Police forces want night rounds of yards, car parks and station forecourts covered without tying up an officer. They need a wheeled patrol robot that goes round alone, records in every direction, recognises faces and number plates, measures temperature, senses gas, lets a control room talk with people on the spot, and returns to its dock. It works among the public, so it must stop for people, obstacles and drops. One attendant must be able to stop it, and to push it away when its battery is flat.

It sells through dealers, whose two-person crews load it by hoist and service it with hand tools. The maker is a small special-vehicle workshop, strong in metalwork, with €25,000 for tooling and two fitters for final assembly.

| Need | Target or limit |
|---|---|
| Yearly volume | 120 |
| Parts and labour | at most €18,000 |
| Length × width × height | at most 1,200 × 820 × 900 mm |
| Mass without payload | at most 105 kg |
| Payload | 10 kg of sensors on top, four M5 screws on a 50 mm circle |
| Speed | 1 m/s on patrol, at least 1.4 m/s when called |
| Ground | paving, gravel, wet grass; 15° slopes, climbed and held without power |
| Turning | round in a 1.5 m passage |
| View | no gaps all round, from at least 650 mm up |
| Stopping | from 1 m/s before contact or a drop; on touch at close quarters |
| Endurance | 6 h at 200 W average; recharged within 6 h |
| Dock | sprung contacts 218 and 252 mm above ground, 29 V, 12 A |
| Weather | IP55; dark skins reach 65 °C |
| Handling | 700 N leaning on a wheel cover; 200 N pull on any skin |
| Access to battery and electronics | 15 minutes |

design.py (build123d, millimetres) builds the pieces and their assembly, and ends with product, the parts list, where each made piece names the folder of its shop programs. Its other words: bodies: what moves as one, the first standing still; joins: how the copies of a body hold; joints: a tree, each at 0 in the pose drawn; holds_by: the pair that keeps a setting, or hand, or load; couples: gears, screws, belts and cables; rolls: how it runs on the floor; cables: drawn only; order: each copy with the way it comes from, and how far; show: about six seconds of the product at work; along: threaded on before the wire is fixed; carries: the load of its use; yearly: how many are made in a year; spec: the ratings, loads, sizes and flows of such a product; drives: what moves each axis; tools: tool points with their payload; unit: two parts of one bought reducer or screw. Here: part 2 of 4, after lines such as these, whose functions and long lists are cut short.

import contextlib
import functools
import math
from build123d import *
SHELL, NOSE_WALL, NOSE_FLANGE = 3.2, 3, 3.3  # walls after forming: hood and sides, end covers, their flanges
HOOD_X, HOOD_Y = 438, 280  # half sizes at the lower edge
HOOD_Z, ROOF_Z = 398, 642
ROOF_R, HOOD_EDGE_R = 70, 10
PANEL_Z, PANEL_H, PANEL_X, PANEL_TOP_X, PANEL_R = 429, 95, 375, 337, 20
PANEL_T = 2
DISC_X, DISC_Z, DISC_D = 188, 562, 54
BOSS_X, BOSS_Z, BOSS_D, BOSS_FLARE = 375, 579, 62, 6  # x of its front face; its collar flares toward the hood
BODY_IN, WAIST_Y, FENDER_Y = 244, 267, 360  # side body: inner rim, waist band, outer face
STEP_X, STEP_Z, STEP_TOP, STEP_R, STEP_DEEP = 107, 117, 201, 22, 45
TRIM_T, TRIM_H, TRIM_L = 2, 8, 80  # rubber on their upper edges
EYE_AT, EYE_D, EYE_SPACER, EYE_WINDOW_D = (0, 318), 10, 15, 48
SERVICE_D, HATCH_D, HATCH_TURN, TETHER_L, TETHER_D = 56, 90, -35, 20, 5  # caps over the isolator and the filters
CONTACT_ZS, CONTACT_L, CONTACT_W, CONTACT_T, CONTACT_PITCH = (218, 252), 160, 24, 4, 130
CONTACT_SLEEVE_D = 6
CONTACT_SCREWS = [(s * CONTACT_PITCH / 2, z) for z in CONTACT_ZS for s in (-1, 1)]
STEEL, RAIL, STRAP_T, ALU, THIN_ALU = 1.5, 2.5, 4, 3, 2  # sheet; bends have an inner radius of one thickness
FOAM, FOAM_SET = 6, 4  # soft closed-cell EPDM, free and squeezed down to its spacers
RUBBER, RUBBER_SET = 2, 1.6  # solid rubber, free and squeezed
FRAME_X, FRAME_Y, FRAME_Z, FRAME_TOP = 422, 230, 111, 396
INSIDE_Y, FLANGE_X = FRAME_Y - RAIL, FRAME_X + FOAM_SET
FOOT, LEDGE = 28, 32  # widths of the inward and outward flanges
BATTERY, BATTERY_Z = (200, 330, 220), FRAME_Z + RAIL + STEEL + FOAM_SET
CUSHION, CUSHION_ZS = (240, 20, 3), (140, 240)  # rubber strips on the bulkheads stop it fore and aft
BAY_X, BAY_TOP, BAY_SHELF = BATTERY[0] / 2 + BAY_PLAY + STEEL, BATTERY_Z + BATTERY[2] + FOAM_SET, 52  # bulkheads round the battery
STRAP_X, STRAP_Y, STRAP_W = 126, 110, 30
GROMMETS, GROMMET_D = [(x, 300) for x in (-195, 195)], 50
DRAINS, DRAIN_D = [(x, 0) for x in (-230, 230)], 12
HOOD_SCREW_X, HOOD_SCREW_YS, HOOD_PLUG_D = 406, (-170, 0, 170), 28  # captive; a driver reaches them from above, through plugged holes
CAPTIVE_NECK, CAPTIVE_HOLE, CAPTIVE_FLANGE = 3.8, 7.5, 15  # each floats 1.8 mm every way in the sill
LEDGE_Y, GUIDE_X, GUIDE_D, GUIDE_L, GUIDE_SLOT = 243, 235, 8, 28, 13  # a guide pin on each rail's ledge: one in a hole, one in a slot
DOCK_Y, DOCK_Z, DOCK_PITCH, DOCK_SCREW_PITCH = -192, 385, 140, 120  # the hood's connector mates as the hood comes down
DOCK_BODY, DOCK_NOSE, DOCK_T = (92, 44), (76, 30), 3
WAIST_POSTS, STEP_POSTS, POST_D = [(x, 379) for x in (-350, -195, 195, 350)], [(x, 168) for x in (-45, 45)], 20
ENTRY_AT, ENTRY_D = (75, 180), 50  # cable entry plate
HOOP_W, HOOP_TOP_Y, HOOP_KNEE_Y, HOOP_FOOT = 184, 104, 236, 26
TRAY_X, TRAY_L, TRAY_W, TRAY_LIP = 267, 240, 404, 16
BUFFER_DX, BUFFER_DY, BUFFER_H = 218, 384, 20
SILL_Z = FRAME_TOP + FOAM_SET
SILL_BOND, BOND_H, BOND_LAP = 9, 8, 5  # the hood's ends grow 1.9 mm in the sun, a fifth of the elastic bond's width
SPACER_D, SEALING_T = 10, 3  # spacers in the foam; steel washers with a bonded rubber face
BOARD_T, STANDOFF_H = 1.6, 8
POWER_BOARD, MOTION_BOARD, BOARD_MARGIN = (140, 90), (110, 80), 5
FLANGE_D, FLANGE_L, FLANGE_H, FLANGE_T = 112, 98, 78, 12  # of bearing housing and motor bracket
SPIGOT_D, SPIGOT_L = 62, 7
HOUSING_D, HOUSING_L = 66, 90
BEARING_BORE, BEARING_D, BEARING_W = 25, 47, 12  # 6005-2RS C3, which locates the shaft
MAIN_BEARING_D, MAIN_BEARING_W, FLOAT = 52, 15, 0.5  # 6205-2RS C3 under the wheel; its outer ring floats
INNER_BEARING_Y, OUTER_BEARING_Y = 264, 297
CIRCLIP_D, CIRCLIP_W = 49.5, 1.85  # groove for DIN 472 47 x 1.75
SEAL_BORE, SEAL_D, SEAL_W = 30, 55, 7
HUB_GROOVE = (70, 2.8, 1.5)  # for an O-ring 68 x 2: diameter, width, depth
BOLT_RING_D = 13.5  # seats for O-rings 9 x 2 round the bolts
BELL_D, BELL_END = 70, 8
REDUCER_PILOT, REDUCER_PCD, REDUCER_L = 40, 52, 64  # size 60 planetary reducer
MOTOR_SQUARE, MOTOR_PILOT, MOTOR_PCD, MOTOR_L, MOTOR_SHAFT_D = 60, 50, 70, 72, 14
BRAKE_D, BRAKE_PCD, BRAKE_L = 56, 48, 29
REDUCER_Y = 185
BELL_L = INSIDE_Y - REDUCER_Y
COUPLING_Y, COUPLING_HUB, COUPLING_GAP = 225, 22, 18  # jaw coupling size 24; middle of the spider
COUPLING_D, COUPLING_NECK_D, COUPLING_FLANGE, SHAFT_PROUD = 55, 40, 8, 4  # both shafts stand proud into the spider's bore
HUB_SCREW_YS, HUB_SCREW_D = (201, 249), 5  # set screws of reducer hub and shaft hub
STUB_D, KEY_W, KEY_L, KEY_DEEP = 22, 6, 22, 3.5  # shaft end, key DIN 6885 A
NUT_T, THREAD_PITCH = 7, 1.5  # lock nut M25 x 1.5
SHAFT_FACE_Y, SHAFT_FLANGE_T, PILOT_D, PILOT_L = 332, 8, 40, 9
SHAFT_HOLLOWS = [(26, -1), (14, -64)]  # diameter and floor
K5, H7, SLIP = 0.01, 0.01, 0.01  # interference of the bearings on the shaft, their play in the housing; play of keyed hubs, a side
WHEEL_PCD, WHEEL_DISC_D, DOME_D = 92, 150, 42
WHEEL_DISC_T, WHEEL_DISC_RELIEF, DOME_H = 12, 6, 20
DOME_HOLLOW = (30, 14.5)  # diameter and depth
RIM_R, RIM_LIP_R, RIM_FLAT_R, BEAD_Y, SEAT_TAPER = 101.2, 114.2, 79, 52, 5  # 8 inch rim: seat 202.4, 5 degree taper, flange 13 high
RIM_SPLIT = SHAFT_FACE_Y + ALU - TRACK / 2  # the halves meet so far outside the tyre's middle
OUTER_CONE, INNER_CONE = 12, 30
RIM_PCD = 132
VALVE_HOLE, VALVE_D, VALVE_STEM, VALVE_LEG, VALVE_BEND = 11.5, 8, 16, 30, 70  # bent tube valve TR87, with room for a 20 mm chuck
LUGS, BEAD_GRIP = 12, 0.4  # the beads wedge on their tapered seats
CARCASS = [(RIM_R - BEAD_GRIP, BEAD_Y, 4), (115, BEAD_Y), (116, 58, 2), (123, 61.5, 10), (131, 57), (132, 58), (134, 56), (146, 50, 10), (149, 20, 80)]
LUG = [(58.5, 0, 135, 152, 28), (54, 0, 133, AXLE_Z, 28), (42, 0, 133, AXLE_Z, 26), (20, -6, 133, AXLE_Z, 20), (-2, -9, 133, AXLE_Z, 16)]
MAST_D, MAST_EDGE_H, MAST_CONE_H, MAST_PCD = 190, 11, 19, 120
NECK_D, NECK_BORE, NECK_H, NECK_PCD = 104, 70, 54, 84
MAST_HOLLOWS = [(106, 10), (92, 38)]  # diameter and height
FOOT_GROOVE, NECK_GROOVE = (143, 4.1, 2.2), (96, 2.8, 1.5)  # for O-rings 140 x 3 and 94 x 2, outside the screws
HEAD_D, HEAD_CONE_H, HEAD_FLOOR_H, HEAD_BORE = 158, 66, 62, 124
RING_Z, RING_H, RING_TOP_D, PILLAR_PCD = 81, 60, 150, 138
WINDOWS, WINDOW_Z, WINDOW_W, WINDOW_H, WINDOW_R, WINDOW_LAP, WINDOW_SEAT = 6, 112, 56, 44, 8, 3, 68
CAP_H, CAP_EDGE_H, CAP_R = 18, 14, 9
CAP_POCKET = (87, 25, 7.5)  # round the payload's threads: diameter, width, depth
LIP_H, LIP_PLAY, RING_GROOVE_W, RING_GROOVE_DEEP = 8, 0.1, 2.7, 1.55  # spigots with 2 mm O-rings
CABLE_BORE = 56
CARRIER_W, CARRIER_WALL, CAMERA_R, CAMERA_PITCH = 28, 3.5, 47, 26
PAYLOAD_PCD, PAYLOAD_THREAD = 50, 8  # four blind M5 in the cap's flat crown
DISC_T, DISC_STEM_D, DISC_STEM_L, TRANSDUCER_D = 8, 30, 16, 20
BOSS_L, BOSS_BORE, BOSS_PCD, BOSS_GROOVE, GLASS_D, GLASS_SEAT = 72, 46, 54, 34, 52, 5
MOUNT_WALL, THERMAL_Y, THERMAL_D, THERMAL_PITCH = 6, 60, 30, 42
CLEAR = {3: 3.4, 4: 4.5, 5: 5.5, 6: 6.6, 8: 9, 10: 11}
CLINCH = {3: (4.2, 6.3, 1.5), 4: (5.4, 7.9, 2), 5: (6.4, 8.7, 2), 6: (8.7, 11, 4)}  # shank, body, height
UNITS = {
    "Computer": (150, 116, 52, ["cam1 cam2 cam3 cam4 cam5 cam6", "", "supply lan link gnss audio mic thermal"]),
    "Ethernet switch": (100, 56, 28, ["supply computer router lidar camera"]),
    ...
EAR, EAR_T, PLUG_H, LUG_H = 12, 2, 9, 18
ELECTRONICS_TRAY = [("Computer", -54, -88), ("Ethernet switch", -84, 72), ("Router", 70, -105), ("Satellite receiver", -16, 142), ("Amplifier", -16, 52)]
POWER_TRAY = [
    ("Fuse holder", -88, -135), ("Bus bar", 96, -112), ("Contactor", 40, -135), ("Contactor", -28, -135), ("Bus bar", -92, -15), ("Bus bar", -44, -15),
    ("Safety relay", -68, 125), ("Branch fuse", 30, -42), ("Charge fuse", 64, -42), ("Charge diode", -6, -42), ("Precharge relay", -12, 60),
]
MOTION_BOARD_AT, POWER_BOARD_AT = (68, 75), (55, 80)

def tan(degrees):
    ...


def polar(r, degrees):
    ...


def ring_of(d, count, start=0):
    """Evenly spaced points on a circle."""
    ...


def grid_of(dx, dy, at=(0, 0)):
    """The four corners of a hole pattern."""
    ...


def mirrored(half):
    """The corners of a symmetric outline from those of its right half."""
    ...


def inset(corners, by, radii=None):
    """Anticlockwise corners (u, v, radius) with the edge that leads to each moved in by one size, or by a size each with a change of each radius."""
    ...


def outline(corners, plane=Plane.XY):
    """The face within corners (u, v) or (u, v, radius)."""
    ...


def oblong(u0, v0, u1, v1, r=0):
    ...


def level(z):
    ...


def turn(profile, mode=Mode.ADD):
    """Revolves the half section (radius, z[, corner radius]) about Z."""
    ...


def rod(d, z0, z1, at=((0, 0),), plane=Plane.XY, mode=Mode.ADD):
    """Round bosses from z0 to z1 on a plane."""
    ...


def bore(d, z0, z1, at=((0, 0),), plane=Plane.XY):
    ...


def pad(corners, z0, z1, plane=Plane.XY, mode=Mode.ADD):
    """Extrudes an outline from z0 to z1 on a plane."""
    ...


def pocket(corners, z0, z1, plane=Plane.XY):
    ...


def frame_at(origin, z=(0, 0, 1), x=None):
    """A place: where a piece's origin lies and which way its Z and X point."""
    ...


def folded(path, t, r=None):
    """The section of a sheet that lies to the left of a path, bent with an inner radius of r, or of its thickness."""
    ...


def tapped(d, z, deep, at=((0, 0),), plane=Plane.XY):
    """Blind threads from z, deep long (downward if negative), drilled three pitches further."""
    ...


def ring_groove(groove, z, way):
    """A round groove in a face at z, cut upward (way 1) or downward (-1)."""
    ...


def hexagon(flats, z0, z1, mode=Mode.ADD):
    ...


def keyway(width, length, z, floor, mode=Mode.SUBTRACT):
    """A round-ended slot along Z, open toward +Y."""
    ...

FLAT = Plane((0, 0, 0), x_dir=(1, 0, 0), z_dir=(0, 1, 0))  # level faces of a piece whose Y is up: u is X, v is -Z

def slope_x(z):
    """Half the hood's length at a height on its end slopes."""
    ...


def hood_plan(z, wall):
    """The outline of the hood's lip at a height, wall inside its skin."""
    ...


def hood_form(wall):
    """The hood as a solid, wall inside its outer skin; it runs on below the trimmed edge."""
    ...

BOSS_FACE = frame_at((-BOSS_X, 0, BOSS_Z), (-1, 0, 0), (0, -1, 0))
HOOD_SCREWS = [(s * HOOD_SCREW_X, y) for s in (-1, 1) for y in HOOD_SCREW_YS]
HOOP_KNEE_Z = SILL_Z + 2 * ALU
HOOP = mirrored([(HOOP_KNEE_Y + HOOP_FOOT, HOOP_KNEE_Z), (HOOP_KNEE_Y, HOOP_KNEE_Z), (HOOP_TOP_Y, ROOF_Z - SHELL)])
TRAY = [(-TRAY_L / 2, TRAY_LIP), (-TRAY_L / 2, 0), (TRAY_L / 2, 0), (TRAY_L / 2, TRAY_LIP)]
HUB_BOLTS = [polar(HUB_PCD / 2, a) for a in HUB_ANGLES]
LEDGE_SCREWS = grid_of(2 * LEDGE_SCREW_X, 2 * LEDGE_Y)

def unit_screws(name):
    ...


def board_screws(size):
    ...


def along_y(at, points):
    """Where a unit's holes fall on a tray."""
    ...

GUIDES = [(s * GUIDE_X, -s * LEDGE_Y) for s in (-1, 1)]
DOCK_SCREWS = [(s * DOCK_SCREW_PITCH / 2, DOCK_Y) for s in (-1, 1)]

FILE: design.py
def make_hood_sill():
    """A flat frame bonded into the hood's lip, for its screws; a tongue carries the hood's plug."""
    x, y, tongue_x, tongue_y = FRAME_X - FOOT - 4, FRAME_Y + 2, DOCK_SCREW_PITCH / 2 + 14, DOCK_Y + DOCK_BODY[1] / 2 + 4
    tongue = [(-tongue_x, -y, 8), (-tongue_x, tongue_y, 8), (tongue_x, tongue_y, 8), (tongue_x, -y, 8)]
    with BuildPart() as sill:
        extrude(hood_plan(SILL_Z + ALU, SHELL + SILL_BOND), ALU, dir=(0, 0, -1))
        fillet(sill.edges().filter_by(Axis.Z).filter_by(lambda e: abs(e.center().X) > FRAME_X), HOOD_EDGE_R)
        pocket(oblong(-x, -y, x, y, 15) + tongue, SILL_Z, SILL_Z + ALU)
        pocket(dock_outline(DOCK_NOSE, 2), SILL_Z, SILL_Z + ALU, Plane.XY.shift_origin((0, DOCK_Y, 0)))
        bore(CAPTIVE_HOLE, SILL_Z, SILL_Z + ALU, HOOD_SCREWS)
        bore(CLINCH[6][0], SILL_Z, SILL_Z + ALU, LEDGE_SCREWS)
        bore(CLINCH[4][0], SILL_Z, SILL_Z + ALU, DOCK_SCREWS)
        bore(GUIDE_D + 1, SILL_Z, SILL_Z + ALU, GUIDES[:1])
        slot = oblong(-GUIDE_SLOT / 2, -(GUIDE_D + 1) / 2, GUIDE_SLOT / 2, (GUIDE_D + 1) / 2, (GUIDE_D + 1) / 2)
        pocket(slot, 0, ALU, frame_at((*GUIDES[1], SILL_Z), x=(*GUIDES[1], 0)))
    return sill.part


def make_sill_bond():
    """It fills the gap to the hood's lip and laps over the sill's edge."""
    with BuildPart() as bead:
        add(hood_form(SHELL))
        pad(oblong(-HOOD_X, -HOOD_Y, HOOD_X, HOOD_Y), SILL_Z, SILL_Z + BOND_H, mode=Mode.INTERSECT)
        extrude(make_hood_sill().faces().sort_by(Axis.Z)[0].without_holes(), ALU, dir=(0, 0, 1), mode=Mode.SUBTRACT)
        extrude(hood_plan(SILL_Z + ALU, SHELL + SILL_BOND + BOND_LAP), BOND_H, dir=(0, 0, 1), mode=Mode.SUBTRACT)
    return bead.part


def make_mast_hoop():
    """Stands on the sill and carries the mast."""
    rise, run = ROOF_Z - SHELL - HOOP_KNEE_Z, HOOP_KNEE_Y - HOOP_TOP_Y
    with BuildPart() as hoop:
        pad(folded(HOOP, ALU), -HOOP_W / 2, HOOP_W / 2, Plane.YZ)
        bore(CABLE_BORE, ROOF_Z - SHELL - ALU, ROOF_Z)
        bore(CLEAR[5], ROOF_Z - SHELL - ALU, ROOF_Z, ring_of(MAST_PCD, 6, 30))
        for s in (-1, 1):
            leg = frame_at((0, s * (HOOP_KNEE_Y - run / 2), HOOP_KNEE_Z + rise / 2), (0, s * rise, run))
            pocket(oblong(-60, -95, 60, 95, 25), -2 * ALU, 1, leg)
    return hoop.part


def make_battery_strap():
    with BuildPart() as strap:
        pad(oblong(-BAY_X - LEDGE, -STRAP_W / 2, BAY_X + LEDGE, STRAP_W / 2, 5), 0, STRAP_T)
        bore(CLEAR[6], 0, STRAP_T, [(-STRAP_X, 0), (STRAP_X, 0)])
    return strap.part


def make_battery_pad():
    with BuildPart() as cushion:
        pad(oblong(-90, -STRAP_W / 2, 90, STRAP_W / 2, 3), 0, FOAM)
    return cushion.part


def make_battery_cushion():
    long, wide, thick = CUSHION
    with BuildPart() as strip:
        pad(oblong(-long / 2, -wide / 2, long / 2, wide / 2, 3), 0, thick)
    return strip.part


def tray(units, board_at, board):
    with BuildPart() as plate:
        pad(folded(TRAY, THIN_ALU), -TRAY_W / 2, TRAY_W / 2, Plane.XZ)
        bore(CLEAR[6], 0, THIN_ALU, grid_of(BUFFER_DX, BUFFER_DY))
        bore(CLINCH[4][0], 0, THIN_ALU, [p for name, *at in units for p in along_y(at, unit_screws(name))])
        bore(CLINCH[3][0], 0, THIN_ALU, along_y(board_at, board_screws(board)))
    return plate.part


def make_electronics_tray():
    return tray(ELECTRONICS_TRAY, MOTION_BOARD_AT, MOTION_BOARD)


def make_power_tray():
    return tray(POWER_TRAY, POWER_BOARD_AT, POWER_BOARD)


def board(size):
    with BuildPart() as laminate:
        pad(oblong(-size[0] / 2, -size[1] / 2, size[0] / 2, size[1] / 2, 3), 0, BOARD_T)
        bore(3.2, 0, BOARD_T, board_screws(size))
    return laminate.part


def make_power_board():
    return board(POWER_BOARD)


def make_motion_board():
    return board(MOTION_BOARD)


# Posts, solvent-welded into the side bodies
WAIST_POST_L, STEP_POST_L = WAIST_Y - SHELL - FRAME_Y, FENDER_Y - STEP_DEEP - SHELL - FRAME_Y
POST_THREAD = 18


def post_profile(length):
    return [(0, 0), (POST_D / 2, 0), (POST_D / 2, length - 1), (POST_D / 2 - 1, length), (0, length)]


def tapped_post(length):
    with BuildPart() as post:
        turn(post_profile(length))
        tapped(6, length, -POST_THREAD)
    return post.part


def make_waist_post():
    return tapped_post(WAIST_POST_L)


def make_step_post():
    return tapped_post(STEP_POST_L)


def make_contact_plate():
    """Insulates the charging contacts."""
    with BuildPart() as plate:
        pad(oblong(-CONTACT_L / 2 - 4, CONTACT_ZS[0] - 16, CONTACT_L / 2 + 4, CONTACT_ZS[1] + 16, 6), 0, CONTACT_T)
        bore(CONTACT_SLEEVE_D + 0.5, 0, CONTACT_T, CONTACT_SCREWS)
    return plate.part


SINK_D = 9.2  # for ISO 10642 M4


def make_charging_contact():
    with BuildPart() as strip:
        pad(oblong(-CONTACT_L / 2, -CONTACT_W / 2, CONTACT_L / 2, CONTACT_W / 2, 5), 0, CONTACT_T)
        with Locations(*[(s * CONTACT_PITCH / 2, 0, CONTACT_T) for s in (-1, 1)]):
            CounterSinkHole(CLEAR[4] / 2, SINK_D / 2, counter_sink_angle=90)
    return strip.part


# ---------------------------------------------------------------- wheel unit: Z outward along the axle, Y up
SEAT_Z = INNER_BEARING_Y - FRAME_Y
HOUSING_OUTSIDE = [(SPIGOT_D / 2 - 1, -SPIGOT_L), (SPIGOT_D / 2 - 0.08, 1 - SPIGOT_L), (SPIGOT_D / 2 - 0.08, 0), (FLANGE_D / 2, 0), (FLANGE_D / 2, FLANGE_T), (HOUSING_D / 2, FLANGE_T, 3), (HOUSING_D / 2, HOUSING_L - 1), (HOUSING_D / 2 - 1, HOUSING_L)]
SEAL_Z, MAIN_SEAT_Z, ROOM_Z = HOUSING_L - SEAL_W, OUTER_BEARING_Y - FRAME_Y - FLOAT, COUPLING_Y + COUPLING_GAP / 2 + COUPLING_FLANGE + 2 - FRAME_Y
SHOULDER_D, ROOM_D, PLUG_SEAT = 42, COUPLING_D + 2, HOUSING_D / 2 - 1


def seat(d, top, floor):
    """A bore with its lead-in, down to its shoulder."""
    return [(d / 2 + 0.4, top), (d / 2, top - 0.8), (d / 2, floor)]


HOUSING_SEATS = [*seat(SEAL_D, HOUSING_L, SEAL_Z), *seat(MAIN_BEARING_D + H7, SEAL_Z, MAIN_SEAT_Z), *seat(BEARING_D + H7, MAIN_SEAT_Z, SEAT_Z), (SHOULDER_D / 2, SEAT_Z), (SHOULDER_D / 2, ROOM_Z)]
HOUSING_ROOM = [(SHOULDER_D / 2, ROOM_Z), (ROOM_D / 2, ROOM_Z), (ROOM_D / 2, 0.5 - SPIGOT_L), (ROOM_D / 2 + 0.5, -SPIGOT_L)]  # round the coupling
FLANGE = oblong(-FLANGE_L / 2, -FLANGE_H / 2, FLANGE_L / 2, FLANGE_H / 2)


def make_bearing_housing():
    with BuildPart() as housing:
        turn(HOUSING_OUTSIDE + HOUSING_SEATS + HOUSING_ROOM[1:])
        pad(FLANGE, -SPIGOT_L, HOUSING_L, mode=Mode.INTERSECT)
        bore(CIRCLIP_D, SEAT_Z + BEARING_W, SEAT_Z + BEARING_W + CIRCLIP_W)
        ring_groove(HUB_GROOVE, 0, 1)
        bore(CLEAR[8], 0, FLANGE_T, HUB_BOLTS)
        bore(6, 0, FLANGE_H / 2, [(0, FRAME_Y - HUB_SCREW_YS[1])], FLAT)  # plugged way to the set screw
        bore(12, PLUG_SEAT, FLANGE_H / 2, [(0, FRAME_Y - HUB_SCREW_YS[1])], FLAT)
    return housing.part


BELL_OUTSIDE = [(BELL_D / 2 - 1, -BELL_L), (BELL_D / 2, 1 - BELL_L), (BELL_D / 2, -FLANGE_T, 2), (FLANGE_D / 2, -FLANGE_T), (FLANGE_D / 2, 0)]
BELL_INSIDE = [(SPIGOT_D / 2 + 1, 0), (SPIGOT_D / 2, -1), (SPIGOT_D / 2, BELL_END - BELL_L), (REDUCER_PILOT / 2, BELL_END - BELL_L), (REDUCER_PILOT / 2, -BELL_L)]


def make_motor_bracket():
    """A bell that holds the reducer in line with the bearing housing, with the frame's wall between their flanges."""
    with BuildPart() as bell:
        turn(BELL_OUTSIDE + BELL_INSIDE)
        pad(FLANGE, -BELL_L, 0, mode=Mode.INTERSECT)
        bore(8, -FLANGE_T, 0, HUB_BOLTS)
        bore(BOLT_RING_D, -HUB_GROOVE[2], 0, HUB_BOLTS)
        bore(6, 0, BELL_D / 2, [(0, INSIDE_Y - HUB_SCREW_YS[0])], FLAT)  # way to the set screw
        bore(CLEAR[5], -BELL_L, BELL_END - BELL_L, ring_of(REDUCER_PCD, 4, 45))
    return bell.part


# Along the shaft from its wheel face
SHOULDER_Z, OUTER_SEAT_Z = OUTER_BEARING_Y + MAIN_BEARING_W - SHAFT_FACE_Y, OUTER_BEARING_Y - SHAFT_FACE_Y - 2
INNER_SEAT_Z = INNER_BEARING_Y - SHAFT_FACE_Y
SHAFT_END_Z = COUPLING_Y + COUPLING_GAP / 2 - SHAFT_PROUD - SHAFT_FACE_Y
THREAD_END_Z = SHAFT_END_Z + SHAFT_PROUD + COUPLING_HUB
RELIEF_D, RELIEF_W = 22.6, 3
KEY_Z = (SHAFT_END_Z + THREAD_END_Z) / 2
SHAFT_NOSE = [(FLANGE_D / 2, -0.5), (FLANGE_D / 2 - 0.5, 0), (PILOT_D / 2, 0), (PILOT_D / 2, PILOT_L - 1), (PILOT_D / 2 - 1, PILOT_L)]


def shaft_stem(stock=0):
    """From the shaft's end to its flange; stock is left on the seats for grinding."""
    stub, seat, land = STUB_D / 2 - SLIP + stock, (BEARING_BORE + K5) / 2 + stock, SEAL_BORE / 2 + stock
    thread, waist = BEARING_BORE / 2, BEARING_BORE / 2 - 0.2
    return [
        (STUB_D / 2 - 0.7, SHAFT_END_Z), (stub, SHAFT_END_Z + 0.7 + stock), (stub, THREAD_END_Z),
        (thread - 1, THREAD_END_Z), (thread, THREAD_END_Z + 1), (thread, INNER_SEAT_Z - 1),
        (seat, INNER_SEAT_Z + 1), (seat, INNER_SEAT_Z + BEARING_W + 1), (waist, INNER_SEAT_Z + BEARING_W + 3),
        (waist, OUTER_SEAT_Z - 2), (seat, OUTER_SEAT_Z), (seat, SHOULDER_Z),
        (SEAL_BORE / 2 - 0.5, SHOULDER_Z), (land, SHOULDER_Z + 1), (land, -SHAFT_FLANGE_T - 3), (SEAL_BORE / 2, -SHAFT_FLANGE_T - 2), (SEAL_BORE / 2, -SHAFT_FLANGE_T, 1.5),
        (FLANGE_D / 2 - 0.5, -SHAFT_FLANGE_T), (FLANGE_D / 2, 0.5 - SHAFT_FLANGE_T),
    ]


def make_wheel_shaft():
    with BuildPart() as shaft:
        turn([(0, SHAFT_END_Z), *shaft_stem(), *SHAFT_NOSE, (0, PILOT_L)])
        turn(oblong(RELIEF_D / 2, INNER_SEAT_Z - RELIEF_W / 2, BEARING_BORE, INNER_SEAT_Z + RELIEF_W / 2), Mode.SUBTRACT)
        keyway(KEY_W, KEY_L, KEY_Z, STUB_D / 2 - KEY_DEEP)
        bore(8, -SHAFT_FLANGE_T, 0, ring_of(WHEEL_PCD, 4))
        bore(15, -SHAFT_FLANGE_T, 0, HUB_BOLTS)  # the housing's bolts go in through these
        for d, floor in SHAFT_HOLLOWS:
            bore(d, floor, PILOT_L)
    return shaft.part


SLEEVE_L, SLEEVE_D, SLEEVE_BORE = OUTER_BEARING_Y - INNER_BEARING_Y - BEARING_W, 31, BEARING_BORE + 0.3
SLEEVE_COLLAR_D, SLEEVE_COLLAR_W, SLEEVE_LEAD = BEARING_D - 1.5, 3, 1
SLEEVE_HALF = [(SLEEVE_D / 2 - 0.3, 0), (SLEEVE_D / 2, 0.3), (SLEEVE_D / 2, (SLEEVE_L - SLEEVE_COLLAR_W) / 2), (SLEEVE_COLLAR_D / 2, (SLEEVE_L - SLEEVE_COLLAR_W) / 2)]
SLEEVE_MOUTH = [(SLEEVE_BORE / 2, SLEEVE_LEAD), (SLEEVE_BORE / 2 + SLEEVE_LEAD, 0)]


def make_bearing_sleeve():
    """Its collar keeps it centred in the housing until the shaft is in."""
    half = SLEEVE_MOUTH + SLEEVE_HALF
    with BuildPart() as sleeve:
        turn(half + [(r, SLEEVE_L - z) for r, z in reversed(half)])
    return sleeve.part


def seat_r(cone, depth):
    """The tapered bead seat's radius where it meets the rim's cone."""
    return RIM_R - (depth - cone) * tan(SEAT_TAPER)


def rim_section(cone, depth):
    return folded([(PILOT_D / 2 + 0.1, 0), (RIM_FLAT_R, 0), (seat_r(cone, depth), cone), (RIM_R, depth), (RIM_LIP_R, depth)], ALU)


OUTER_DEPTH, INNER_DEPTH = BEAD_Y - RIM_SPLIT, BEAD_Y + RIM_SPLIT
OUTER_RIM, INNER_RIM = rim_section(OUTER_CONE, OUTER_DEPTH), rim_section(INNER_CONE, INNER_DEPTH)
RIM_BOLTS = ring_of(RIM_PCD, 4, 45)
RIM_SLOPE = Vector(seat_r(INNER_CONE, INNER_DEPTH) - RIM_FLAT_R, 0, INNER_CONE)
VALVE_SEAT = frame_at(Vector(RIM_FLAT_R, 0, 0) + RIM_SLOPE / 2, (RIM_SLOPE.Z, 0, -RIM_SLOPE.X), RIM_SLOPE)  # halfway up the inner cone, facing the tube


def make_outer_rim():
    with BuildPart() as rim:
        turn(OUTER_RIM)
        bore(CLEAR[8], 0, ALU, ring_of(WHEEL_PCD, 4))
        bore(CLEAR[6], 0, ALU, RIM_BOLTS)
    return rim.part


def make_inner_rim():
    with BuildPart() as rim:
        turn(INNER_RIM)
        bore(CLEAR[8], 0, ALU, ring_of(WHEEL_PCD, 4))
        bore(CLINCH[6][0], 0, ALU, RIM_BOLTS)
        bore(VALVE_HOLE, -ALU - 1, 1, plane=VALVE_SEAT)
    return rim.part


WHEEL_DISC_BACK = [(FLANGE_D / 2, 0), (FLANGE_D / 2, WHEEL_DISC_RELIEF), (WHEEL_DISC_D / 2, WHEEL_DISC_RELIEF)]  # relieved over the rim's screws
WHEEL_DISC_FACE = [(WHEEL_DISC_D / 2, WHEEL_DISC_T - 3, 1.5), (DOME_D / 2, WHEEL_DISC_T), (DOME_D / 2, DOME_H - 4, 3), (6, DOME_H), (0, DOME_H)]
WHEEL_DISC_PILOT = [(PILOT_D / 2 + 0.05, PILOT_L - 2 * ALU + 1), (PILOT_D / 2 + 0.05, 0.5), (PILOT_D / 2 + 0.55, 0)]
BOLT_SEAT, BOLT_WELL_D = 4, 15


def make_wheel_disc():
    with BuildPart() as disc:
        turn([(0, WHEEL_DISC_PILOT[0][1]), *WHEEL_DISC_PILOT, *WHEEL_DISC_BACK, *WHEEL_DISC_FACE])
        bore(DOME_HOLLOW[0], 0, DOME_HOLLOW[1])
        bore(CLEAR[8], 0, DOME_H, ring_of(WHEEL_PCD, 4))
        bore(BOLT_WELL_D, BOLT_SEAT, DOME_H, ring_of(WHEEL_PCD, 4))
    return disc.part


# ---------------------------------------------------------------- mast and head: Z up from the mast's foot
MAST_OUTSIDE = [(MAST_D / 2, 0), (MAST_D / 2, MAST_EDGE_H, 6), (NECK_D / 2, MAST_CONE_H), (NECK_D / 2, NECK_H)]
MAST_INSIDE = [(NECK_BORE / 2 + 0.6, NECK_H), (NECK_BORE / 2, NECK_H - 1.5), (NECK_BORE / 2, 0)]
MAST_THREAD, WELL = 11.5, {3: 6.5, 4: 8, 5: 10}  # counterbores
PILLARS = ring_of(PILLAR_PCD, WINDOWS, 30)
NECK_SCREWS = ring_of(NECK_PCD, WINDOWS, 30)
CARRIER_HOLES = [(40, -10), (40, 10)]
CARRIER_SCREWS = [tuple(Vector(*p).rotate(Axis.Z, k * 360 / WINDOWS))[:2] for k in range(WINDOWS) for p in CARRIER_HOLES]
PAYLOAD_SCREWS = ring_of(PAYLOAD_PCD, 4, 45)
CAP_Z = RING_Z + RING_H
BASE_SEAT, CAP_SEAT = RING_Z - 10, CAP_Z + 5


def make_mast():
    with BuildPart() as mast:
        turn(MAST_OUTSIDE + MAST_INSIDE)
        for d, high in MAST_HOLLOWS:
            bore(d, 0, high)
        ring_groove(FOOT_GROOVE, 0, 1)
        ring_groove(NECK_GROOVE, NECK_H, -1)
        tapped(5, 0, MAST_THREAD, ring_of(MAST_PCD, 6, 30))
        tapped(4, NECK_H, -10, NECK_SCREWS)
    return mast.part


def lip(d, z, way):
    """A spigot for a bore d, from its shoulder at z to its chamfered end."""
    r = (d - LIP_PLAY) / 2
    return [(r, z), (r, z + way * (LIP_H - 0.7)), (r - 0.7, z + way * LIP_H)]


def lip_groove(d, z, way):
    middle = z + way * LIP_H / 2
    return oblong((d - LIP_PLAY) / 2 - RING_GROOVE_DEEP, middle - RING_GROOVE_W / 2, d / 2, middle + RING_GROOVE_W / 2)


BASE_UNDER = [*lip(NECK_BORE, NECK_H, -1)[::-1], (NECK_D / 2 + 1, NECK_H), (HEAD_D / 2, HEAD_CONE_H, 3)]
BASE_TOP = [(HEAD_D / 2, RING_Z - 0.5), (HEAD_D / 2 - 0.5, RING_Z), *lip(HEAD_BORE, RING_Z, 1)]
BASE_INSIDE = [(HEAD_BORE / 2 - 5, RING_Z + LIP_H), (HEAD_BORE / 2 - 5, HEAD_FLOOR_H + 5), (HEAD_BORE / 2 - 10, HEAD_FLOOR_H), (CABLE_BORE / 2, HEAD_FLOOR_H), (CABLE_BORE / 2, NECK_H - LIP_H)]


def make_head_base():
    with BuildPart() as base:
        turn(BASE_UNDER + BASE_TOP + BASE_INSIDE)
        turn(lip_groove(HEAD_BORE, RING_Z, 1), Mode.SUBTRACT)
        bore(CLEAR[4], NECK_H, HEAD_FLOOR_H, NECK_SCREWS)
        bore(3, NECK_H, HEAD_FLOOR_H, CARRIER_SCREWS)
        bore(CLEAR[4], NECK_H, RING_Z, PILLARS)
        bore(WELL[4], NECK_H, BASE_SEAT, PILLARS)
    return base.part


RING_OUTSIDE = [(HEAD_D / 2 - 0.5, RING_Z), (RING_TOP_D / 2, CAP_Z)]
RING_INSIDE = [(HEAD_BORE / 2 + 0.6, CAP_Z), (HEAD_BORE / 2, CAP_Z - 1.5), (HEAD_BORE / 2, RING_Z + 1.5), (HEAD_BORE / 2 + 0.6, RING_Z)]
WINDOW = oblong(-WINDOW_W / 2, -WINDOW_H / 2, WINDOW_W / 2, WINDOW_H / 2, WINDOW_R)
WINDOW_OPENING = inset(WINDOW, WINDOW_LAP, [2] * 4)
WINDOW_PLANES = [frame_at((0, 0, WINDOW_Z), (*polar(1, a), 0), (*polar(1, a + 90), 0)) for a in range(0, 360, 360 // WINDOWS)]


def make_window_ring():
    with BuildPart() as ring:
        turn(RING_OUTSIDE + RING_INSIDE)
        for plane in WINDOW_PLANES:
            pocket(WINDOW, WINDOW_SEAT, HEAD_D / 2, plane)
            pocket(WINDOW_OPENING, HEAD_BORE / 3, WINDOW_SEAT, plane)
        tapped(4, RING_Z, 12, PILLARS)
        tapped(3, CAP_Z, -9, PILLARS)
    return ring.part


CAP_TOP = [(RING_TOP_D / 2 - 1, CAP_Z + CAP_EDGE_H, CAP_R), (36, CAP_Z + CAP_H, 100), (0, CAP_Z + CAP_H)]
CAP_UNDER = [*lip(HEAD_BORE, CAP_Z, -1)[::-1], (RING_TOP_D / 2 - 0.5, CAP_Z), (RING_TOP_D / 2, CAP_Z + 0.5)]
CAP_INSIDE = [(0, CAP_Z + 4), (HEAD_BORE / 2 - 5, CAP_Z + 4), (HEAD_BORE / 2 - 5, CAP_Z - LIP_H)]


def make_head_cap():
    with BuildPart() as cap:
        turn(CAP_INSIDE + CAP_UNDER + CAP_TOP)
        turn(lip_groove(HEAD_BORE, CAP_Z, -1), Mode.SUBTRACT)
        ring_groove(CAP_POCKET, CAP_INSIDE[0][1], 1)
        bore(CLEAR[3], CAP_Z, CAP_Z + CAP_H, PILLARS)
        bore(WELL[3], CAP_SEAT, CAP_Z + CAP_H, PILLARS)
        tapped(5, CAP_Z + CAP_H, -PAYLOAD_THREAD, PAYLOAD_SCREWS)
    return cap.part


CAMERA_SCREWS = [(0, -CAMERA_PITCH / 2), (0, CAMERA_PITCH / 2)]
CARRIER_FOOT = 4


def make_camera_carrier():
    """One for each camera: it is lowered into the head, slid out until the lens collar presses on the pane, and screwed down."""
    back, heel, plane = CAMERA_R - CARRIER_WALL, NECK_BORE / 2, WINDOW_PLANES[0]
    with BuildPart() as carrier:
        pad(oblong(back, -CARRIER_W / 2, CAMERA_R, CARRIER_W / 2), HEAD_FLOOR_H, WINDOW_Z + 18)
        pad(oblong(heel, -CARRIER_W / 2, CAMERA_R, CARRIER_W / 2), HEAD_FLOOR_H, HEAD_FLOOR_H + CARRIER_FOOT)
        pad([(heel, HEAD_FLOOR_H), (back, HEAD_FLOOR_H), (back, WINDOW_Z - 13), (back - 2.5, WINDOW_Z - 13), (heel, HEAD_FLOOR_H + CARRIER_FOOT)], -1.5, 1.5, Plane.XZ)
        rod(6, back - 3, back, CAMERA_SCREWS, plane)
        bore(1.7, back - 3, CAMERA_R, CAMERA_SCREWS, plane)
        bore(12, back, CAMERA_R, plane=plane)
        bore(CLEAR[3], HEAD_FLOOR_H, HEAD_FLOOR_H + CARRIER_FOOT, CARRIER_HOLES)
    return carrier.part


# ---------------------------------------------------------------- fittings of the hood
def make_side_panel():
    with BuildPart() as panel:
        pad(mirrored([(PANEL_X, 0, PANEL_R), (PANEL_TOP_X, PANEL_H, PANEL_R)]), 0, PANEL_T)
    return panel.part


DISC_BACK = [(DISC_STEM_D / 2 - 1, -DISC_STEM_L), (DISC_STEM_D / 2, 1 - DISC_STEM_L), (DISC_STEM_D / 2, 0), (DISC_D / 2, 0)]
DISC_FACE = [(DISC_D / 2, DISC_T, 2), (DISC_D / 2 - 4, DISC_T), (DISC_D / 2 - 4, DISC_T - 1), (0, DISC_T - 1)]
DISC_RELIEF = oblong(DISC_STEM_D / 2 - 1.1, -3, DISC_STEM_D / 2, 0)


def make_sonar_disc():
    """A bezel with an M30 x 1.5 stem; the transducer's own face lies flush in it."""
    with BuildPart() as disc:
        turn([(0, -DISC_STEM_L), *DISC_BACK, *DISC_FACE])
        turn(DISC_RELIEF, Mode.SUBTRACT)
        bore(TRANSDUCER_D, -DISC_STEM_L, DISC_T)
    return disc.part


def make_disc_gasket():
    with BuildPart() as gasket:
        rod(DISC_D - 2, 0, RUBBER)
        bore(DISC_STEM_D, 0, RUBBER)
    return gasket.part


BOSS_OUTSIDE = [(BOSS_D / 2 - 0.5, -BOSS_L), (BOSS_D / 2, 0.5 - BOSS_L), (BOSS_D / 2, 0, 2)]
BOSS_INSIDE = [(GLASS_D / 2 + 0.5, 0), (GLASS_D / 2, -0.5), (GLASS_D / 2, -GLASS_SEAT), (BOSS_BORE / 2, -GLASS_SEAT), (BOSS_BORE / 2, -BOSS_L)]
BOSS_BAND = oblong(BOSS_D / 2 - 1.5, -BOSS_GROOVE - 4, BOSS_D / 2, -BOSS_GROOVE)
BOSS_SCREWS = ring_of(BOSS_PCD, 3, 90)
THERMAL_SCREWS = [(0, -THERMAL_PITCH / 2), (0, THERMAL_PITCH / 2)]

def make_camera_boss():
    with BuildPart() as boss:
        turn(BOSS_OUTSIDE + BOSS_INSIDE)
        turn(BOSS_BAND, Mode.SUBTRACT)
        tapped(4, -BOSS_L, 10, BOSS_SCREWS)
    return boss.part


ROOF_LINE = inset(mirrored([(slope_x(HOOD_Z), HOOD_Z, 0), (slope_x(ROOF_Z), ROOF_Z, ROOF_R)]), -0.1)  # with a bond line


def make_boss_collar():
    """Blends the boss's upper half into the front slope, and leads the rain round its joint."""
    r, front = BOSS_D / 2 + 0.05, BOSS_X - BOSS_GROOVE - 4
    section = [(-front, BOSS_Z + r), (-front, BOSS_Z + r + 3), (BOSS_L - BOSS_X, BOSS_Z + r + BOSS_FLARE), (BOSS_L - BOSS_X, BOSS_Z + r)]
    with BuildPart() as collar:
        revolve(outline(section, Plane.XZ), Axis((0, 0, BOSS_Z), (1, 0, 0)))
        split(bisect_by=level(BOSS_Z + 4))
        pad(ROOF_LINE, -BOSS_D, BOSS_D, Plane.XZ, Mode.SUBTRACT)
    return collar.part


def make_camera_mount():
    """A wedge bonded behind the front slope; it carries the boss and both cameras."""
    back = -BOSS_L - MOUNT_WALL
    thermal = [(-THERMAL_Y, 0)]
    with BuildPart() as mount:
        pad(oblong(-THERMAL_Y - 24, -37, 38, 37, 22), back, 0, BOSS_FACE)
        add(hood_form(SHELL + 0.1), mode=Mode.INTERSECT)
        bore(BOSS_D + 0.5, -BOSS_L, 0, plane=BOSS_FACE)
        bore(41, back, 0, plane=BOSS_FACE)
        bore(CLEAR[4], back, -BOSS_L, BOSS_SCREWS, BOSS_FACE)
        bore(THERMAL_D + 0.5, back, 0, thermal, BOSS_FACE)
        bore(2.3, back, back + 12, [(u - THERMAL_Y, v) for u, v in THERMAL_SCREWS], BOSS_FACE)
    return mount.part


# ---------------------------------------------------------------- bought: fasteners, bearings, seals
HEADS = {  # across, height, socket
    "ISO4762": {3: (5.5, 3, 2.5), 4: (7, 4, 3), 5: (8.5, 5, 4), 8: (13, 8, 6)},
    "ISO7380": {3: (5.7, 1.65, 2), 4: (7.6, 2.2, 2.5), 5: (9.5, 2.75, 3), 6: (10.5, 3.3, 4)},
    "ISO10642": {4: (8.96, 2.48, 2.5)},
    "TAPPING": {2.2: (4.2, 1.8, 1.3), 2.9: (5.5, 2.4, 2)},
}


def make_screw(standard, d, length):
    across, high, socket = HEADS[standard][d]
    r, tip = d / 2, 0.8 * d if standard == "TAPPING" else 0.1 * d
    head = {
        "ISO4762": [(r, 0), (across / 2, 0), (across / 2, 0.9 * high), (across / 2 - 0.1 * high, high)],
        "ISO10642": [(r, -high), (across / 2, 0)],
    }.get(standard, [(r, 0), (across / 2, 0), (across / 2, 0.2 * high), (0.4 * across, 0.65 * high), (0.26 * across, high)])
    top = head[-1][1]
    with BuildPart() as screw:
        turn([(0, -length), (r - min(tip, 0.4 * d), -length), (r, tip - length), *head, (0, top)])
        hexagon(socket, top - 0.55 * high, top, Mode.SUBTRACT)
    return screw.part


def make_set_screw(d, length):
    with BuildPart() as screw:
        turn([(0, -length), (d / 2 - 0.6, -length), (d / 2, 0.6 - length), (d / 2, 0), (0, 0)])
        hexagon(d / 2, -0.39 * length, 0, Mode.SUBTRACT)
    return screw.part


CAPTIVE_L, CAPTIVE_THREAD, CAPTIVE_TIP, RETAINER_T = 13, 5.5, 1.7, 0.4


def make_captive_screw():
    """Its cone finds the nut. Its thread is run through a retainer under the sill, in which the neck then hangs."""
    neck = CAPTIVE_THREAD - CAPTIVE_L
    with BuildPart() as screw:
        turn([(0, -CAPTIVE_L), (2.5 - CAPTIVE_TIP, -CAPTIVE_L), (2.5, CAPTIVE_TIP - CAPTIVE_L), (2.5, neck), (CAPTIVE_NECK / 2, neck), (CAPTIVE_NECK / 2, 0),
              (CAPTIVE_FLANGE / 2, 0), (CAPTIVE_FLANGE / 2, 1.2), (4.25, 2), (4.25, 6, 0.5), (0, 6)])
        hexagon(4, 3, 6, Mode.SUBTRACT)
    return screw.part


def make_hexagon_bolt(d, length, flats, high):
    with BuildPart() as bolt:
        turn([(0, -length), (d / 2 - 0.6, -length), (d / 2, 0.6 - length), (d / 2, 0), (0, 0)])
        hexagon(flats, 0, high)
    return bolt.part


def make_clinch_stud(d, length):
    """Its head lies flush in the sheet."""
    with BuildPart() as stud:
        turn([(0, 0), (d / 2, 0), (d / 2, length - 0.5), (d / 2 - 0.5, length), (0, length)])
    return stud.part


def make_guide_pin():
    r, top = GUIDE_D / 2, FOAM_SET + GUIDE_L
    with BuildPart() as pin:
        turn([(0, -7), (2, -7), (2.5, -6.5), (2.5, 0), (SPACER_D / 2, 0), (SPACER_D / 2, FOAM_SET), (r, FOAM_SET), (r, top - 10), (2, top), (0, top)])
        hexagon(2.5, top - 3, top, Mode.SUBTRACT)
    return pin.part


EYE_COLLAR, EYE_THREAD, EYE_OUTER, EYE_INNER = 25, 10, 45, 25  # DIN 582 M10


def make_eye_nut():
    wire = (EYE_OUTER - EYE_INNER) / 2
    with BuildPart() as eye:
        turn([(0, 0), (EYE_COLLAR / 2, 0), (EYE_COLLAR / 2, 5), (8, EYE_THREAD), (0, EYE_THREAD)])
        with Locations(Location((0, 0, EYE_OUTER / 2 + 0.1), (90, 0, 0))):
            Torus((EYE_OUTER - wire) / 2, wire / 2)
        bore(EYE_D, 0, EYE_THREAD + 2)
    return eye.part


def make_clinch_nut(d):
    shank, across, high = CLINCH[d]
    with BuildPart() as nut:
        turn([(d / 2, -0.9), (shank / 2, -0.9), (shank / 2, 0), (across / 2, 0), (across / 2, high), (d / 2, high)])
    return nut.part


def make_nut(d, flats, high):
    with BuildPart() as nut:
        hexagon(flats, 0, high)
        bore(d, 0, high)
    return nut.part


def make_locking_nut(d, flats):
    with BuildPart() as nut:
        hexagon(flats, 0, 0.8 * d)
        turn([(0, 0.8 * d), (0.47 * flats, 0.8 * d), (0.4 * flats, d + 1), (0, d + 1)])
        bore(d, 0, d + 1)
    return nut.part


def make_standoff():
    with BuildPart() as post:
        hexagon(5.5, 0, STANDOFF_H)
        rod(3, -6, 0)
        bore(3, STANDOFF_H - 5.5, STANDOFF_H)
    return post.part


def make_key(width, length):
    with BuildPart() as key:
        keyway(width, length, 0, 0, Mode.ADD)
    return key.part


def make_ring(inner, outer, high, edge=0.3):
    with BuildPart() as ring:
        turn(oblong(inner / 2, 0, outer / 2, high, edge))
    return ring.part


def make_o_ring(inner, cord=2):
    with BuildPart() as ring:
        Torus((inner + cord) / 2, cord / 2)
    return ring.part


def make_circlip():
    with BuildPart() as clip:
        rod(CIRCLIP_D, 0, 1.75)
        bore(42, 0, 1.75, [(0, -0.6)])
        pocket(oblong(-3.5, -CIRCLIP_D, 3.5, 0), 0, 1.75)
    return clip.part


def make_shaft_seal():
    r, rim = SEAL_BORE / 2, SEAL_D / 2 + 0.1
    with BuildPart() as seal:
        turn([(r, 0.3), (r + 1.5, 0), (rim - 0.6, 0), (rim, 0.7), (rim, 6.3), (rim - 0.6, SEAL_W), (rim - 2.3, SEAL_W), (rim - 2.5, 2), (r + 2.1, 2), (r + 2.4, 6.5), (r + 1.6, 6.6), (r, 5), (r + 1.4, 1.6), (r, 0.8)])
    return seal.part


def make_lock_nut():
    with BuildPart() as nut:
        turn([(BEARING_BORE / 2, 0), (16, 0), (19, 1.7), (19, NUT_T), (BEARING_BORE / 2, NUT_T)])
        with PolarLocations(19, 4):
            Box(4, 5, 2 * NUT_T, mode=Mode.SUBTRACT)
    return nut.part


# ---------------------------------------------------------------- bought: drive and tyre
HUB_SCREW_ZS = [COUPLING_GAP / 2 - abs(y - COUPLING_Y) for y in HUB_SCREW_YS]


def make_coupling_hub(d, key, keyway_deep, screw_z, jaws_at=0):
    with BuildPart() as hub:
        rod(COUPLING_NECK_D, -COUPLING_HUB, 0)
        rod(COUPLING_D, -COUPLING_FLANGE, COUPLING_GAP - 1)
        for a in range(jaws_at + 90, jaws_at + 450, 120):  # three jaws are left standing
            pocket([polar(5, a + 18), polar(40, a + 18), polar(40, a + 60), polar(40, a + 102), polar(5, a + 102)], 0, COUPLING_GAP)
        bore(34, 0, COUPLING_GAP)
        bore(d, -COUPLING_HUB, 0)
        pocket(oblong(-key / 2, 0, key / 2, d / 2 + keyway_deep), -COUPLING_HUB, 0)
        bore(HUB_SCREW_D, d / 2 + keyway_deep, COUPLING_NECK_D / 2, [(0, -screw_z)], FLAT)
    return hub.part


def make_spider():
    high = COUPLING_GAP / 2 - 0.5
    with BuildPart() as spider:
        for a in range(0, 360, 60):
            pad([polar(8, a - 12), polar(COUPLING_D / 2, a - 12), polar(COUPLING_D / 2, a + 12), polar(8, a + 12)], -high, high)
        rod(33.6, -high, high)
        bore(28, -high, high)
    return spider.part


MOTOR_FLANGE = oblong(-MOTOR_SQUARE / 2, -MOTOR_SQUARE / 2, MOTOR_SQUARE / 2, MOTOR_SQUARE / 2, 6)
OUTPUT_D, OUTPUT_END, OUTPUT_KEY_L, OUTPUT_KEY_Z = 16, COUPLING_Y - COUPLING_GAP / 2 + SHAFT_PROUD - REDUCER_Y, 28, 19.5
BRAKE_SCREWS = ring_of(BRAKE_PCD, 3, 30)
MOTOR_PLUGS = {"phases": -22, "hall": -46}


def make_reducer_case():
    with BuildPart() as case:
        pad(MOTOR_FLANGE, -REDUCER_L, 20 - REDUCER_L)
        rod(MOTOR_SQUARE - 0.5, 20 - REDUCER_L, 0)
        rod(REDUCER_PILOT - 0.02, 0, 3)
        turn([(0, 3), (8.55, 3), (8.55, -14), (23, -14), (23, -42), (6, -42), (6, -42.9), (14, -42.9), (14, 4.9 - REDUCER_L), (11, 4.9 - REDUCER_L), (11, 4 - REDUCER_L), (MOTOR_PILOT / 2, 4 - REDUCER_L), (MOTOR_PILOT / 2, -REDUCER_L), (0, -REDUCER_L)], Mode.SUBTRACT)
        bore(5, -11, 0, ring_of(REDUCER_PCD, 4, 45))
        bore(5, -REDUCER_L, 11 - REDUCER_L, ring_of(MOTOR_PCD, 4, 45))
    return case.part


def make_reducer_carrier():
    with BuildPart() as carrier:
        turn([(0, -20), (21, -20), (21, -15), (8.5, -15), (8.5, 4), (OUTPUT_D / 2 - SLIP, 4), (OUTPUT_D / 2 - SLIP, OUTPUT_END - 0.5), (OUTPUT_D / 2 - 0.5, OUTPUT_END), (0, OUTPUT_END)])
        rod(16.6, -40, -20, ring_of(28, 3, 90))  # planets
        keyway(5, OUTPUT_KEY_L, OUTPUT_KEY_Z, OUTPUT_D / 2 - 3)
    return carrier.part


def make_reducer_sun():
    with BuildPart() as sun:
        rod(10.6, -43, -21)
        rod(27.8, 5 - REDUCER_L, -43)
        bore(MOTOR_SHAFT_D, 5 - REDUCER_L, -45)
        pocket(oblong(-2.5, 0, 2.5, MOTOR_SHAFT_D / 2 + 2.3), 5 - REDUCER_L, -45)
    return sun.part


def plug(at, plane, high=PLUG_H):
    """A keyed socket with its plug in."""
    pad([(at[0] - 6, at[1] - 5), (at[0] + 6, at[1] - 5), (at[0] + 6, at[1] + 2), (at[0] + 3, at[1] + 5), (at[0] - 6, at[1] + 5)], -2, high, plane)


def make_motor_stator():
    with BuildPart() as stator:
        pad(MOTOR_FLANGE, -8, 0)
        pad(ring_of(MOTOR_SQUARE / math.cos(math.pi / 8), 8, 22.5), -MOTOR_L, -8)
        rod(MOTOR_PILOT - 0.02, 0, 3)
        turn([(0, 3), (7.05, 3), (7.05, -10), (16.5, -10), (16.5, 10 - MOTOR_L), (4.05, 10 - MOTOR_L), (4.05, -MOTOR_L), (0, -MOTOR_L)], Mode.SUBTRACT)
        bore(CLEAR[5], -8, 0, ring_of(MOTOR_PCD, 4, 45))
        bore(3, -MOTOR_L, 10 - MOTOR_L, BRAKE_SCREWS)
        for z in MOTOR_PLUGS.values():
            plug((0, -z), FLAT.offset(MOTOR_SQUARE / 2))
    return stator.part


ENCODER_L, MOTOR_KEY_Z = 16, 11


def make_motor_rotor():
    tail = 3 - MOTOR_L - BRAKE_L - ENCODER_L
    with BuildPart() as rotor:
        turn([(0, tail), (3.6, tail), (4, tail + 0.4), (4, 10.2 - MOTOR_L), (16, 10.2 - MOTOR_L), (16, -10.2), (7, -10.2), (7, 3), (MOTOR_SHAFT_D / 2 - SLIP, 4), (MOTOR_SHAFT_D / 2 - SLIP, 17.5), (6.5, 18), (0, 18)])
        keyway(5, 12, MOTOR_KEY_Z, MOTOR_SHAFT_D / 2 - 3)
        keyway(2, 8, -MOTOR_L - 5, 2.8)
        pocket(oblong(-4, -4, 4, -3), tail, -MOTOR_L - BRAKE_L + 1)  # the encoder's flat
    return rotor.part


def make_brake_magnet():
    """Coil body, armature plate and its guide sleeves; z = 0 lies on the motor."""
    with BuildPart() as magnet:
        turn([(7.5, -5.05), (27.5, -5.05), (27.5, -8.15), (BRAKE_D / 2, -8.15), (BRAKE_D / 2, -BRAKE_L), (7.5, -BRAKE_L)])
        rod(5.5, -6, 0, BRAKE_SCREWS)
        bore(3.2, -BRAKE_L, 0, BRAKE_SCREWS)
        rod(7, BRAKE_D / 2 - 2, BRAKE_D / 2 + 4, [(0, 15)], FLAT)
    return magnet.part


def make_brake_disc():
    with BuildPart() as disc:
        turn([(4, -10), (7, -10), (7, -5), (20.25, -5), (20.25, 0), (4, 0)])
        pocket(oblong(-1, 0, 1, 5), -10, 0)
    return disc.part


def make_encoder_case():
    with BuildPart() as case:
        rod(BRAKE_D, -3, 0)
        rod(38, -ENCODER_L, -3)
        turn([(0, 0), (6.1, 0), (6.1, -5), (16, -5), (16, 2 - ENCODER_L), (0, 2 - ENCODER_L)], Mode.SUBTRACT)
        bore(CLEAR[3], -3, 0, BRAKE_SCREWS)
        rod(8, 17, 24, [(0, 10)], FLAT)
    return case.part


def make_encoder_disc():
    with BuildPart() as disc:
        turn([(4, -12), (6, -12), (6, -9), (15, -9), (15, -8), (6, -8), (6, 0), (4, 0)])
        pad(oblong(-3.5, -4.5, 3.5, -3), -12, 0)
    return disc.part


def make_tyre():
    """Carcass and inner tube, with two staggered rows of lugs; +Z is outward."""
    with BuildPart() as lug:
        loft([Rot(0, 0, a) * outline([(root, -w / 2 - 1), (top, 1 - w / 2), (top, w / 2 - 1), (root, w / 2 + 1)], level(z)) for z, a, root, top, w in LUG], ruled=True)
        pocket([(140, -8), (146, -6, 3), (146, 6, 3), (140, 8)], 56, 60)
    with BuildPart() as valve:
        knee, leg = Vector(0, 0, -VALVE_STEM), Vector(0, 0, -VALVE_LEG).rotate(Axis.Y, -VALVE_BEND)
        with BuildLine():
            FilletPolyline((0, 0, 0), knee, knee + leg, radius=VALVE_D)
        with BuildSketch():
            Circle(VALVE_D / 2)
        sweep()
        rod(VALVE_HOLE - 0.5, -2 * ALU, 4)
    inner, outer = (seat_r(*half) - BEAD_GRIP for half in ((INNER_CONE, INNER_DEPTH), (OUTER_CONE, OUTER_DEPTH)))
    belly = [(inner, RIM_SPLIT - INNER_CONE), (86, RIM_SPLIT - 7), (86, RIM_SPLIT + 2), (outer + BEAD_GRIP, RIM_SPLIT + OUTER_CONE - BEAD_GRIP)]
    with BuildPart() as tyre:
        turn([*CARCASS, *[(r, -z, *rest) for r, z, *rest in reversed(CARCASS)], *belly])
        with PolarLocations(0, LUGS):
            add(lug.part)
        with PolarLocations(0, LUGS, 180 / LUGS):
            add(lug.part, rotation=(180, 0, 0))
        turn([(106, -46, 5), (124, -54, 14), (141, -42, 14), (141, 42, 14), (124, 54, 14), (106, 46, 5)], Mode.SUBTRACT)  # air
        with Locations(Pos(0, 0, RIM_SPLIT) * FLIP * VALVE_SEAT.location):
            add(valve.part)
    return tyre.part


# ---------------------------------------------------------------- bought: electrics and sensors
def unit_ports(name):
    """The places of a unit's plugs and studs on its top."""
    length, width, _, rows = UNITS[name]
    ports = {}
    for j, row in enumerate(rows):
        names = row.split()
        for i, port in enumerate(names):
            ports[port] = ((i + 0.5 - len(names) / 2) * length / len(names), (j + 0.5 - len(rows) / 2) * width / len(rows))
    return ports


def make_unit(name):
    length, width, high, rows = UNITS[name]
    with BuildPart() as unit:
        pad(oblong(-length / 2 - EAR, -width / 2, length / 2 + EAR, width / 2, 3), 0, EAR_T)
        pad(oblong(-length / 2, -width / 2, length / 2, width / 2, 12 if name == "Contactor" else 4), EAR_T, high)
        bore(CLEAR[4], 0, EAR_T, unit_screws(name))
        if width > 90:  # cooling fins between the rows of plugs
            for v in range(-12, 13, 6):
                pad(oblong(5 - length / 2, v - 1, length / 2 - 5, v + 1), high, high + 6)
        for port, at in unit_ports(name).items():
            if port.endswith("+"):
                rod(14, high, high + 5, [at])
                rod(9, high + 5, high + LUG_H, [at])
            else:
                plug(at, level(high))
    return unit.part


BATTERY_PORTS = {"plus+": (65, -60), "minus+": (65, -15), "data": (-65, 40), "wake": (-65, 0)}


def make_battery():
    wide, long, high = BATTERY
    with BuildPart() as pack:
        pad(oblong(-wide / 2, -long / 2, wide / 2, long / 2), 0, high)
        fillet(pack.edges(), 5)
        pad(mirrored([(75, high), (68, high + 38, 10)]), -10, 10, Plane.YZ)  # carrying handle
        pocket(mirrored([(62, high), (57, high + 28, 6)]), -10, 10, Plane.YZ)
        for port, at in BATTERY_PORTS.items():
            if port.endswith("+"):
                rod(18, high, high + 5, [at])
                rod(9, high + 5, high + LUG_H, [at])
            else:
                plug(at, level(high))
    return pack.part


def make_buffer():
    with BuildPart() as buffer:
        rod(20, 0, BUFFER_H)
        rod(6, -18, 0)
        bore(6, BUFFER_H - 7, BUFFER_H)
    return buffer.part


def wall_seal(hole, flange, wall):
    """The half section of a soft piece that snaps into a hole in a wall below z = 0."""
    return [(flange / 2, 2.2), (flange / 2, 0), (hole / 2, 0), (hole / 2, -wall), (hole / 2 + 1.5, -wall), (hole / 2, -wall - 2.2)]


def make_stay_trim():
    """A U that grips the stay; X runs along it, and its back lies on z = 0."""
    with BuildPart() as trim:
        pad(mirrored([(RAIL / 2 + 1.5, -TRIM_H, 0.5), (RAIL / 2 + 1.5, 0, 1)]), 0, TRIM_L, Plane.YZ)
        pocket(oblong(-RAIL / 2, -TRIM_H, RAIL / 2, -TRIM_T), 0, TRIM_L, Plane.YZ)
    return trim.part


def make_grommet():
    with BuildPart() as grommet:
        turn([(GROMMET_D / 2 - 4, 2.2), *wall_seal(GROMMET_D, GROMMET_D + 8, STEEL), (GROMMET_D / 2 - 4, -STEEL - 2.2)])
    return grommet.part


ENTRY_WAYS = [(-16, 0), (16, 0), *grid_of(16, 28), (0, 0)]
FRONT_ENTRY, REAR_ENTRY = (4, 4, 3.5, 5, 4, 3.5, 4), (3.6, 4, 0, 3.6, 0, 4, 0)  # diameter of the cable in each way


def make_entry_plate(cables):
    """The plugs pass the open hole; then the two halves close round the cables, each in its slit insert. A spare way has a blind insert."""
    with BuildPart() as plate:
        turn([(0, 2.2), *wall_seal(ENTRY_D, 58, STEEL), (0, -STEEL - 2.2)])
        bore(9, 1.2, 3, ENTRY_WAYS)
        pocket(oblong(-30, -0.25, 30, 0.25), 1.7, 3)
        for at, d in zip(ENTRY_WAYS, cables):
            pocket(oblong(at[0] - 0.25, 0, at[0] + 0.25, at[1] or 1), 1.7, 3)
            if d:
                bore(d, -5, 3, [at])
    return plate.part


def make_wire_saddle():
    with BuildPart() as saddle:
        pad(oblong(-12.5, -8, 12.5, 8, 2), 0, 2)
        pad(mirrored([(12.5, 2), (12.5, 25.5, 2)]), -2.5, 2.5, Plane.XZ)
        pocket(oblong(-11, 2, 11, 24, 0.5), -2.5, 2.5, Plane.XZ)
    return saddle.part


def blanking_plug(hole, flange, wall):
    turn([(0, 2.2), *wall_seal(hole, flange, wall), (hole / 2 - 2, -wall - 2.2), (hole / 2 - 2, 0), (0, 0)])


def make_tethered_cap(d):
    """It is peeled out by its raised tab, and hangs on its tether."""
    r, anchor = d / 2, [(0, d / 2 + TETHER_L)]
    with BuildPart() as cap:
        blanking_plug(d, d + 8, NOSE_WALL)
        pad([(-r - 1, 0), (-r - 1, 2.2), (-r - 10, 2.2), (-r - 24, 9.5), (-r - 25, 7.5), (-r - 10.5, 0)], -11, 11, Plane.YZ)
        pad(oblong(-4.5, r - 6, 4.5, r + TETHER_L + 5, 4), 0, 1.5)
        rod(TETHER_D, -NOSE_WALL, 0, anchor)
        rod(TETHER_D + 1.5, -NOSE_WALL - 2, -NOSE_WALL, anchor)
    return cap.part


def make_hood_plug():
    with BuildPart() as cap:
        blanking_plug(HOOD_PLUG_D, HOOD_PLUG_D + 6, SHELL)
    return cap.part


def make_drain_valve():
    """A rubber beak that opens outward only."""
    with BuildPart() as valve:
        turn([(0, 8), (2, 8), (5, 2.2), *wall_seal(DRAIN_D, DRAIN_D + 6, THIN_ALU), (3, -THIN_ALU - 2.2), (3, 2), (0, 7)])
    return valve.part


DOCK_LEADS = "cam1 cam2 cam3 cam4 cam5 cam6 zoom thermal gnss mobile local sonar stop reset wake release".split()
DOCK_PORTS = {name: (15 * (k // 3 - 2.5), 14 * (k % 3 - 1)) for k, name in enumerate(DOCK_LEADS)}
SOCKET_DEEP, SOCKET_FLOOR, DOCK_PLUG_H = 14, -1, 12


def dock_outline(size, more=0):
    return oblong(-size[0] / 2 - more, -size[1] / 2 - more, size[0] / 2 + more, size[1] / 2 + more, 4)


def make_hood_socket():
    """Its insert floats 2 mm each way, behind a funnel."""
    rim = FRAME_TOP - DOCK_Z
    with BuildPart() as socket:
        pad(dock_outline((DOCK_PITCH + 20, 24)), 0, DOCK_T)
        pad(dock_outline(DOCK_BODY), -SOCKET_DEEP, rim)
        pocket(dock_outline(DOCK_NOSE, 0.3), SOCKET_FLOOR, rim)
        chamfer(socket.faces().sort_by(Axis.Z)[-1].inner_wires()[0].edges(), 2)
        bore(CLEAR[6], 0, DOCK_T, [(s * DOCK_PITCH / 2, 0) for s in (-1, 1)])
        for u, v in DOCK_PORTS.values():
            plug((u, -v), frame_at((0, 0, -SOCKET_DEEP), (0, 0, -1)))
    return socket.part
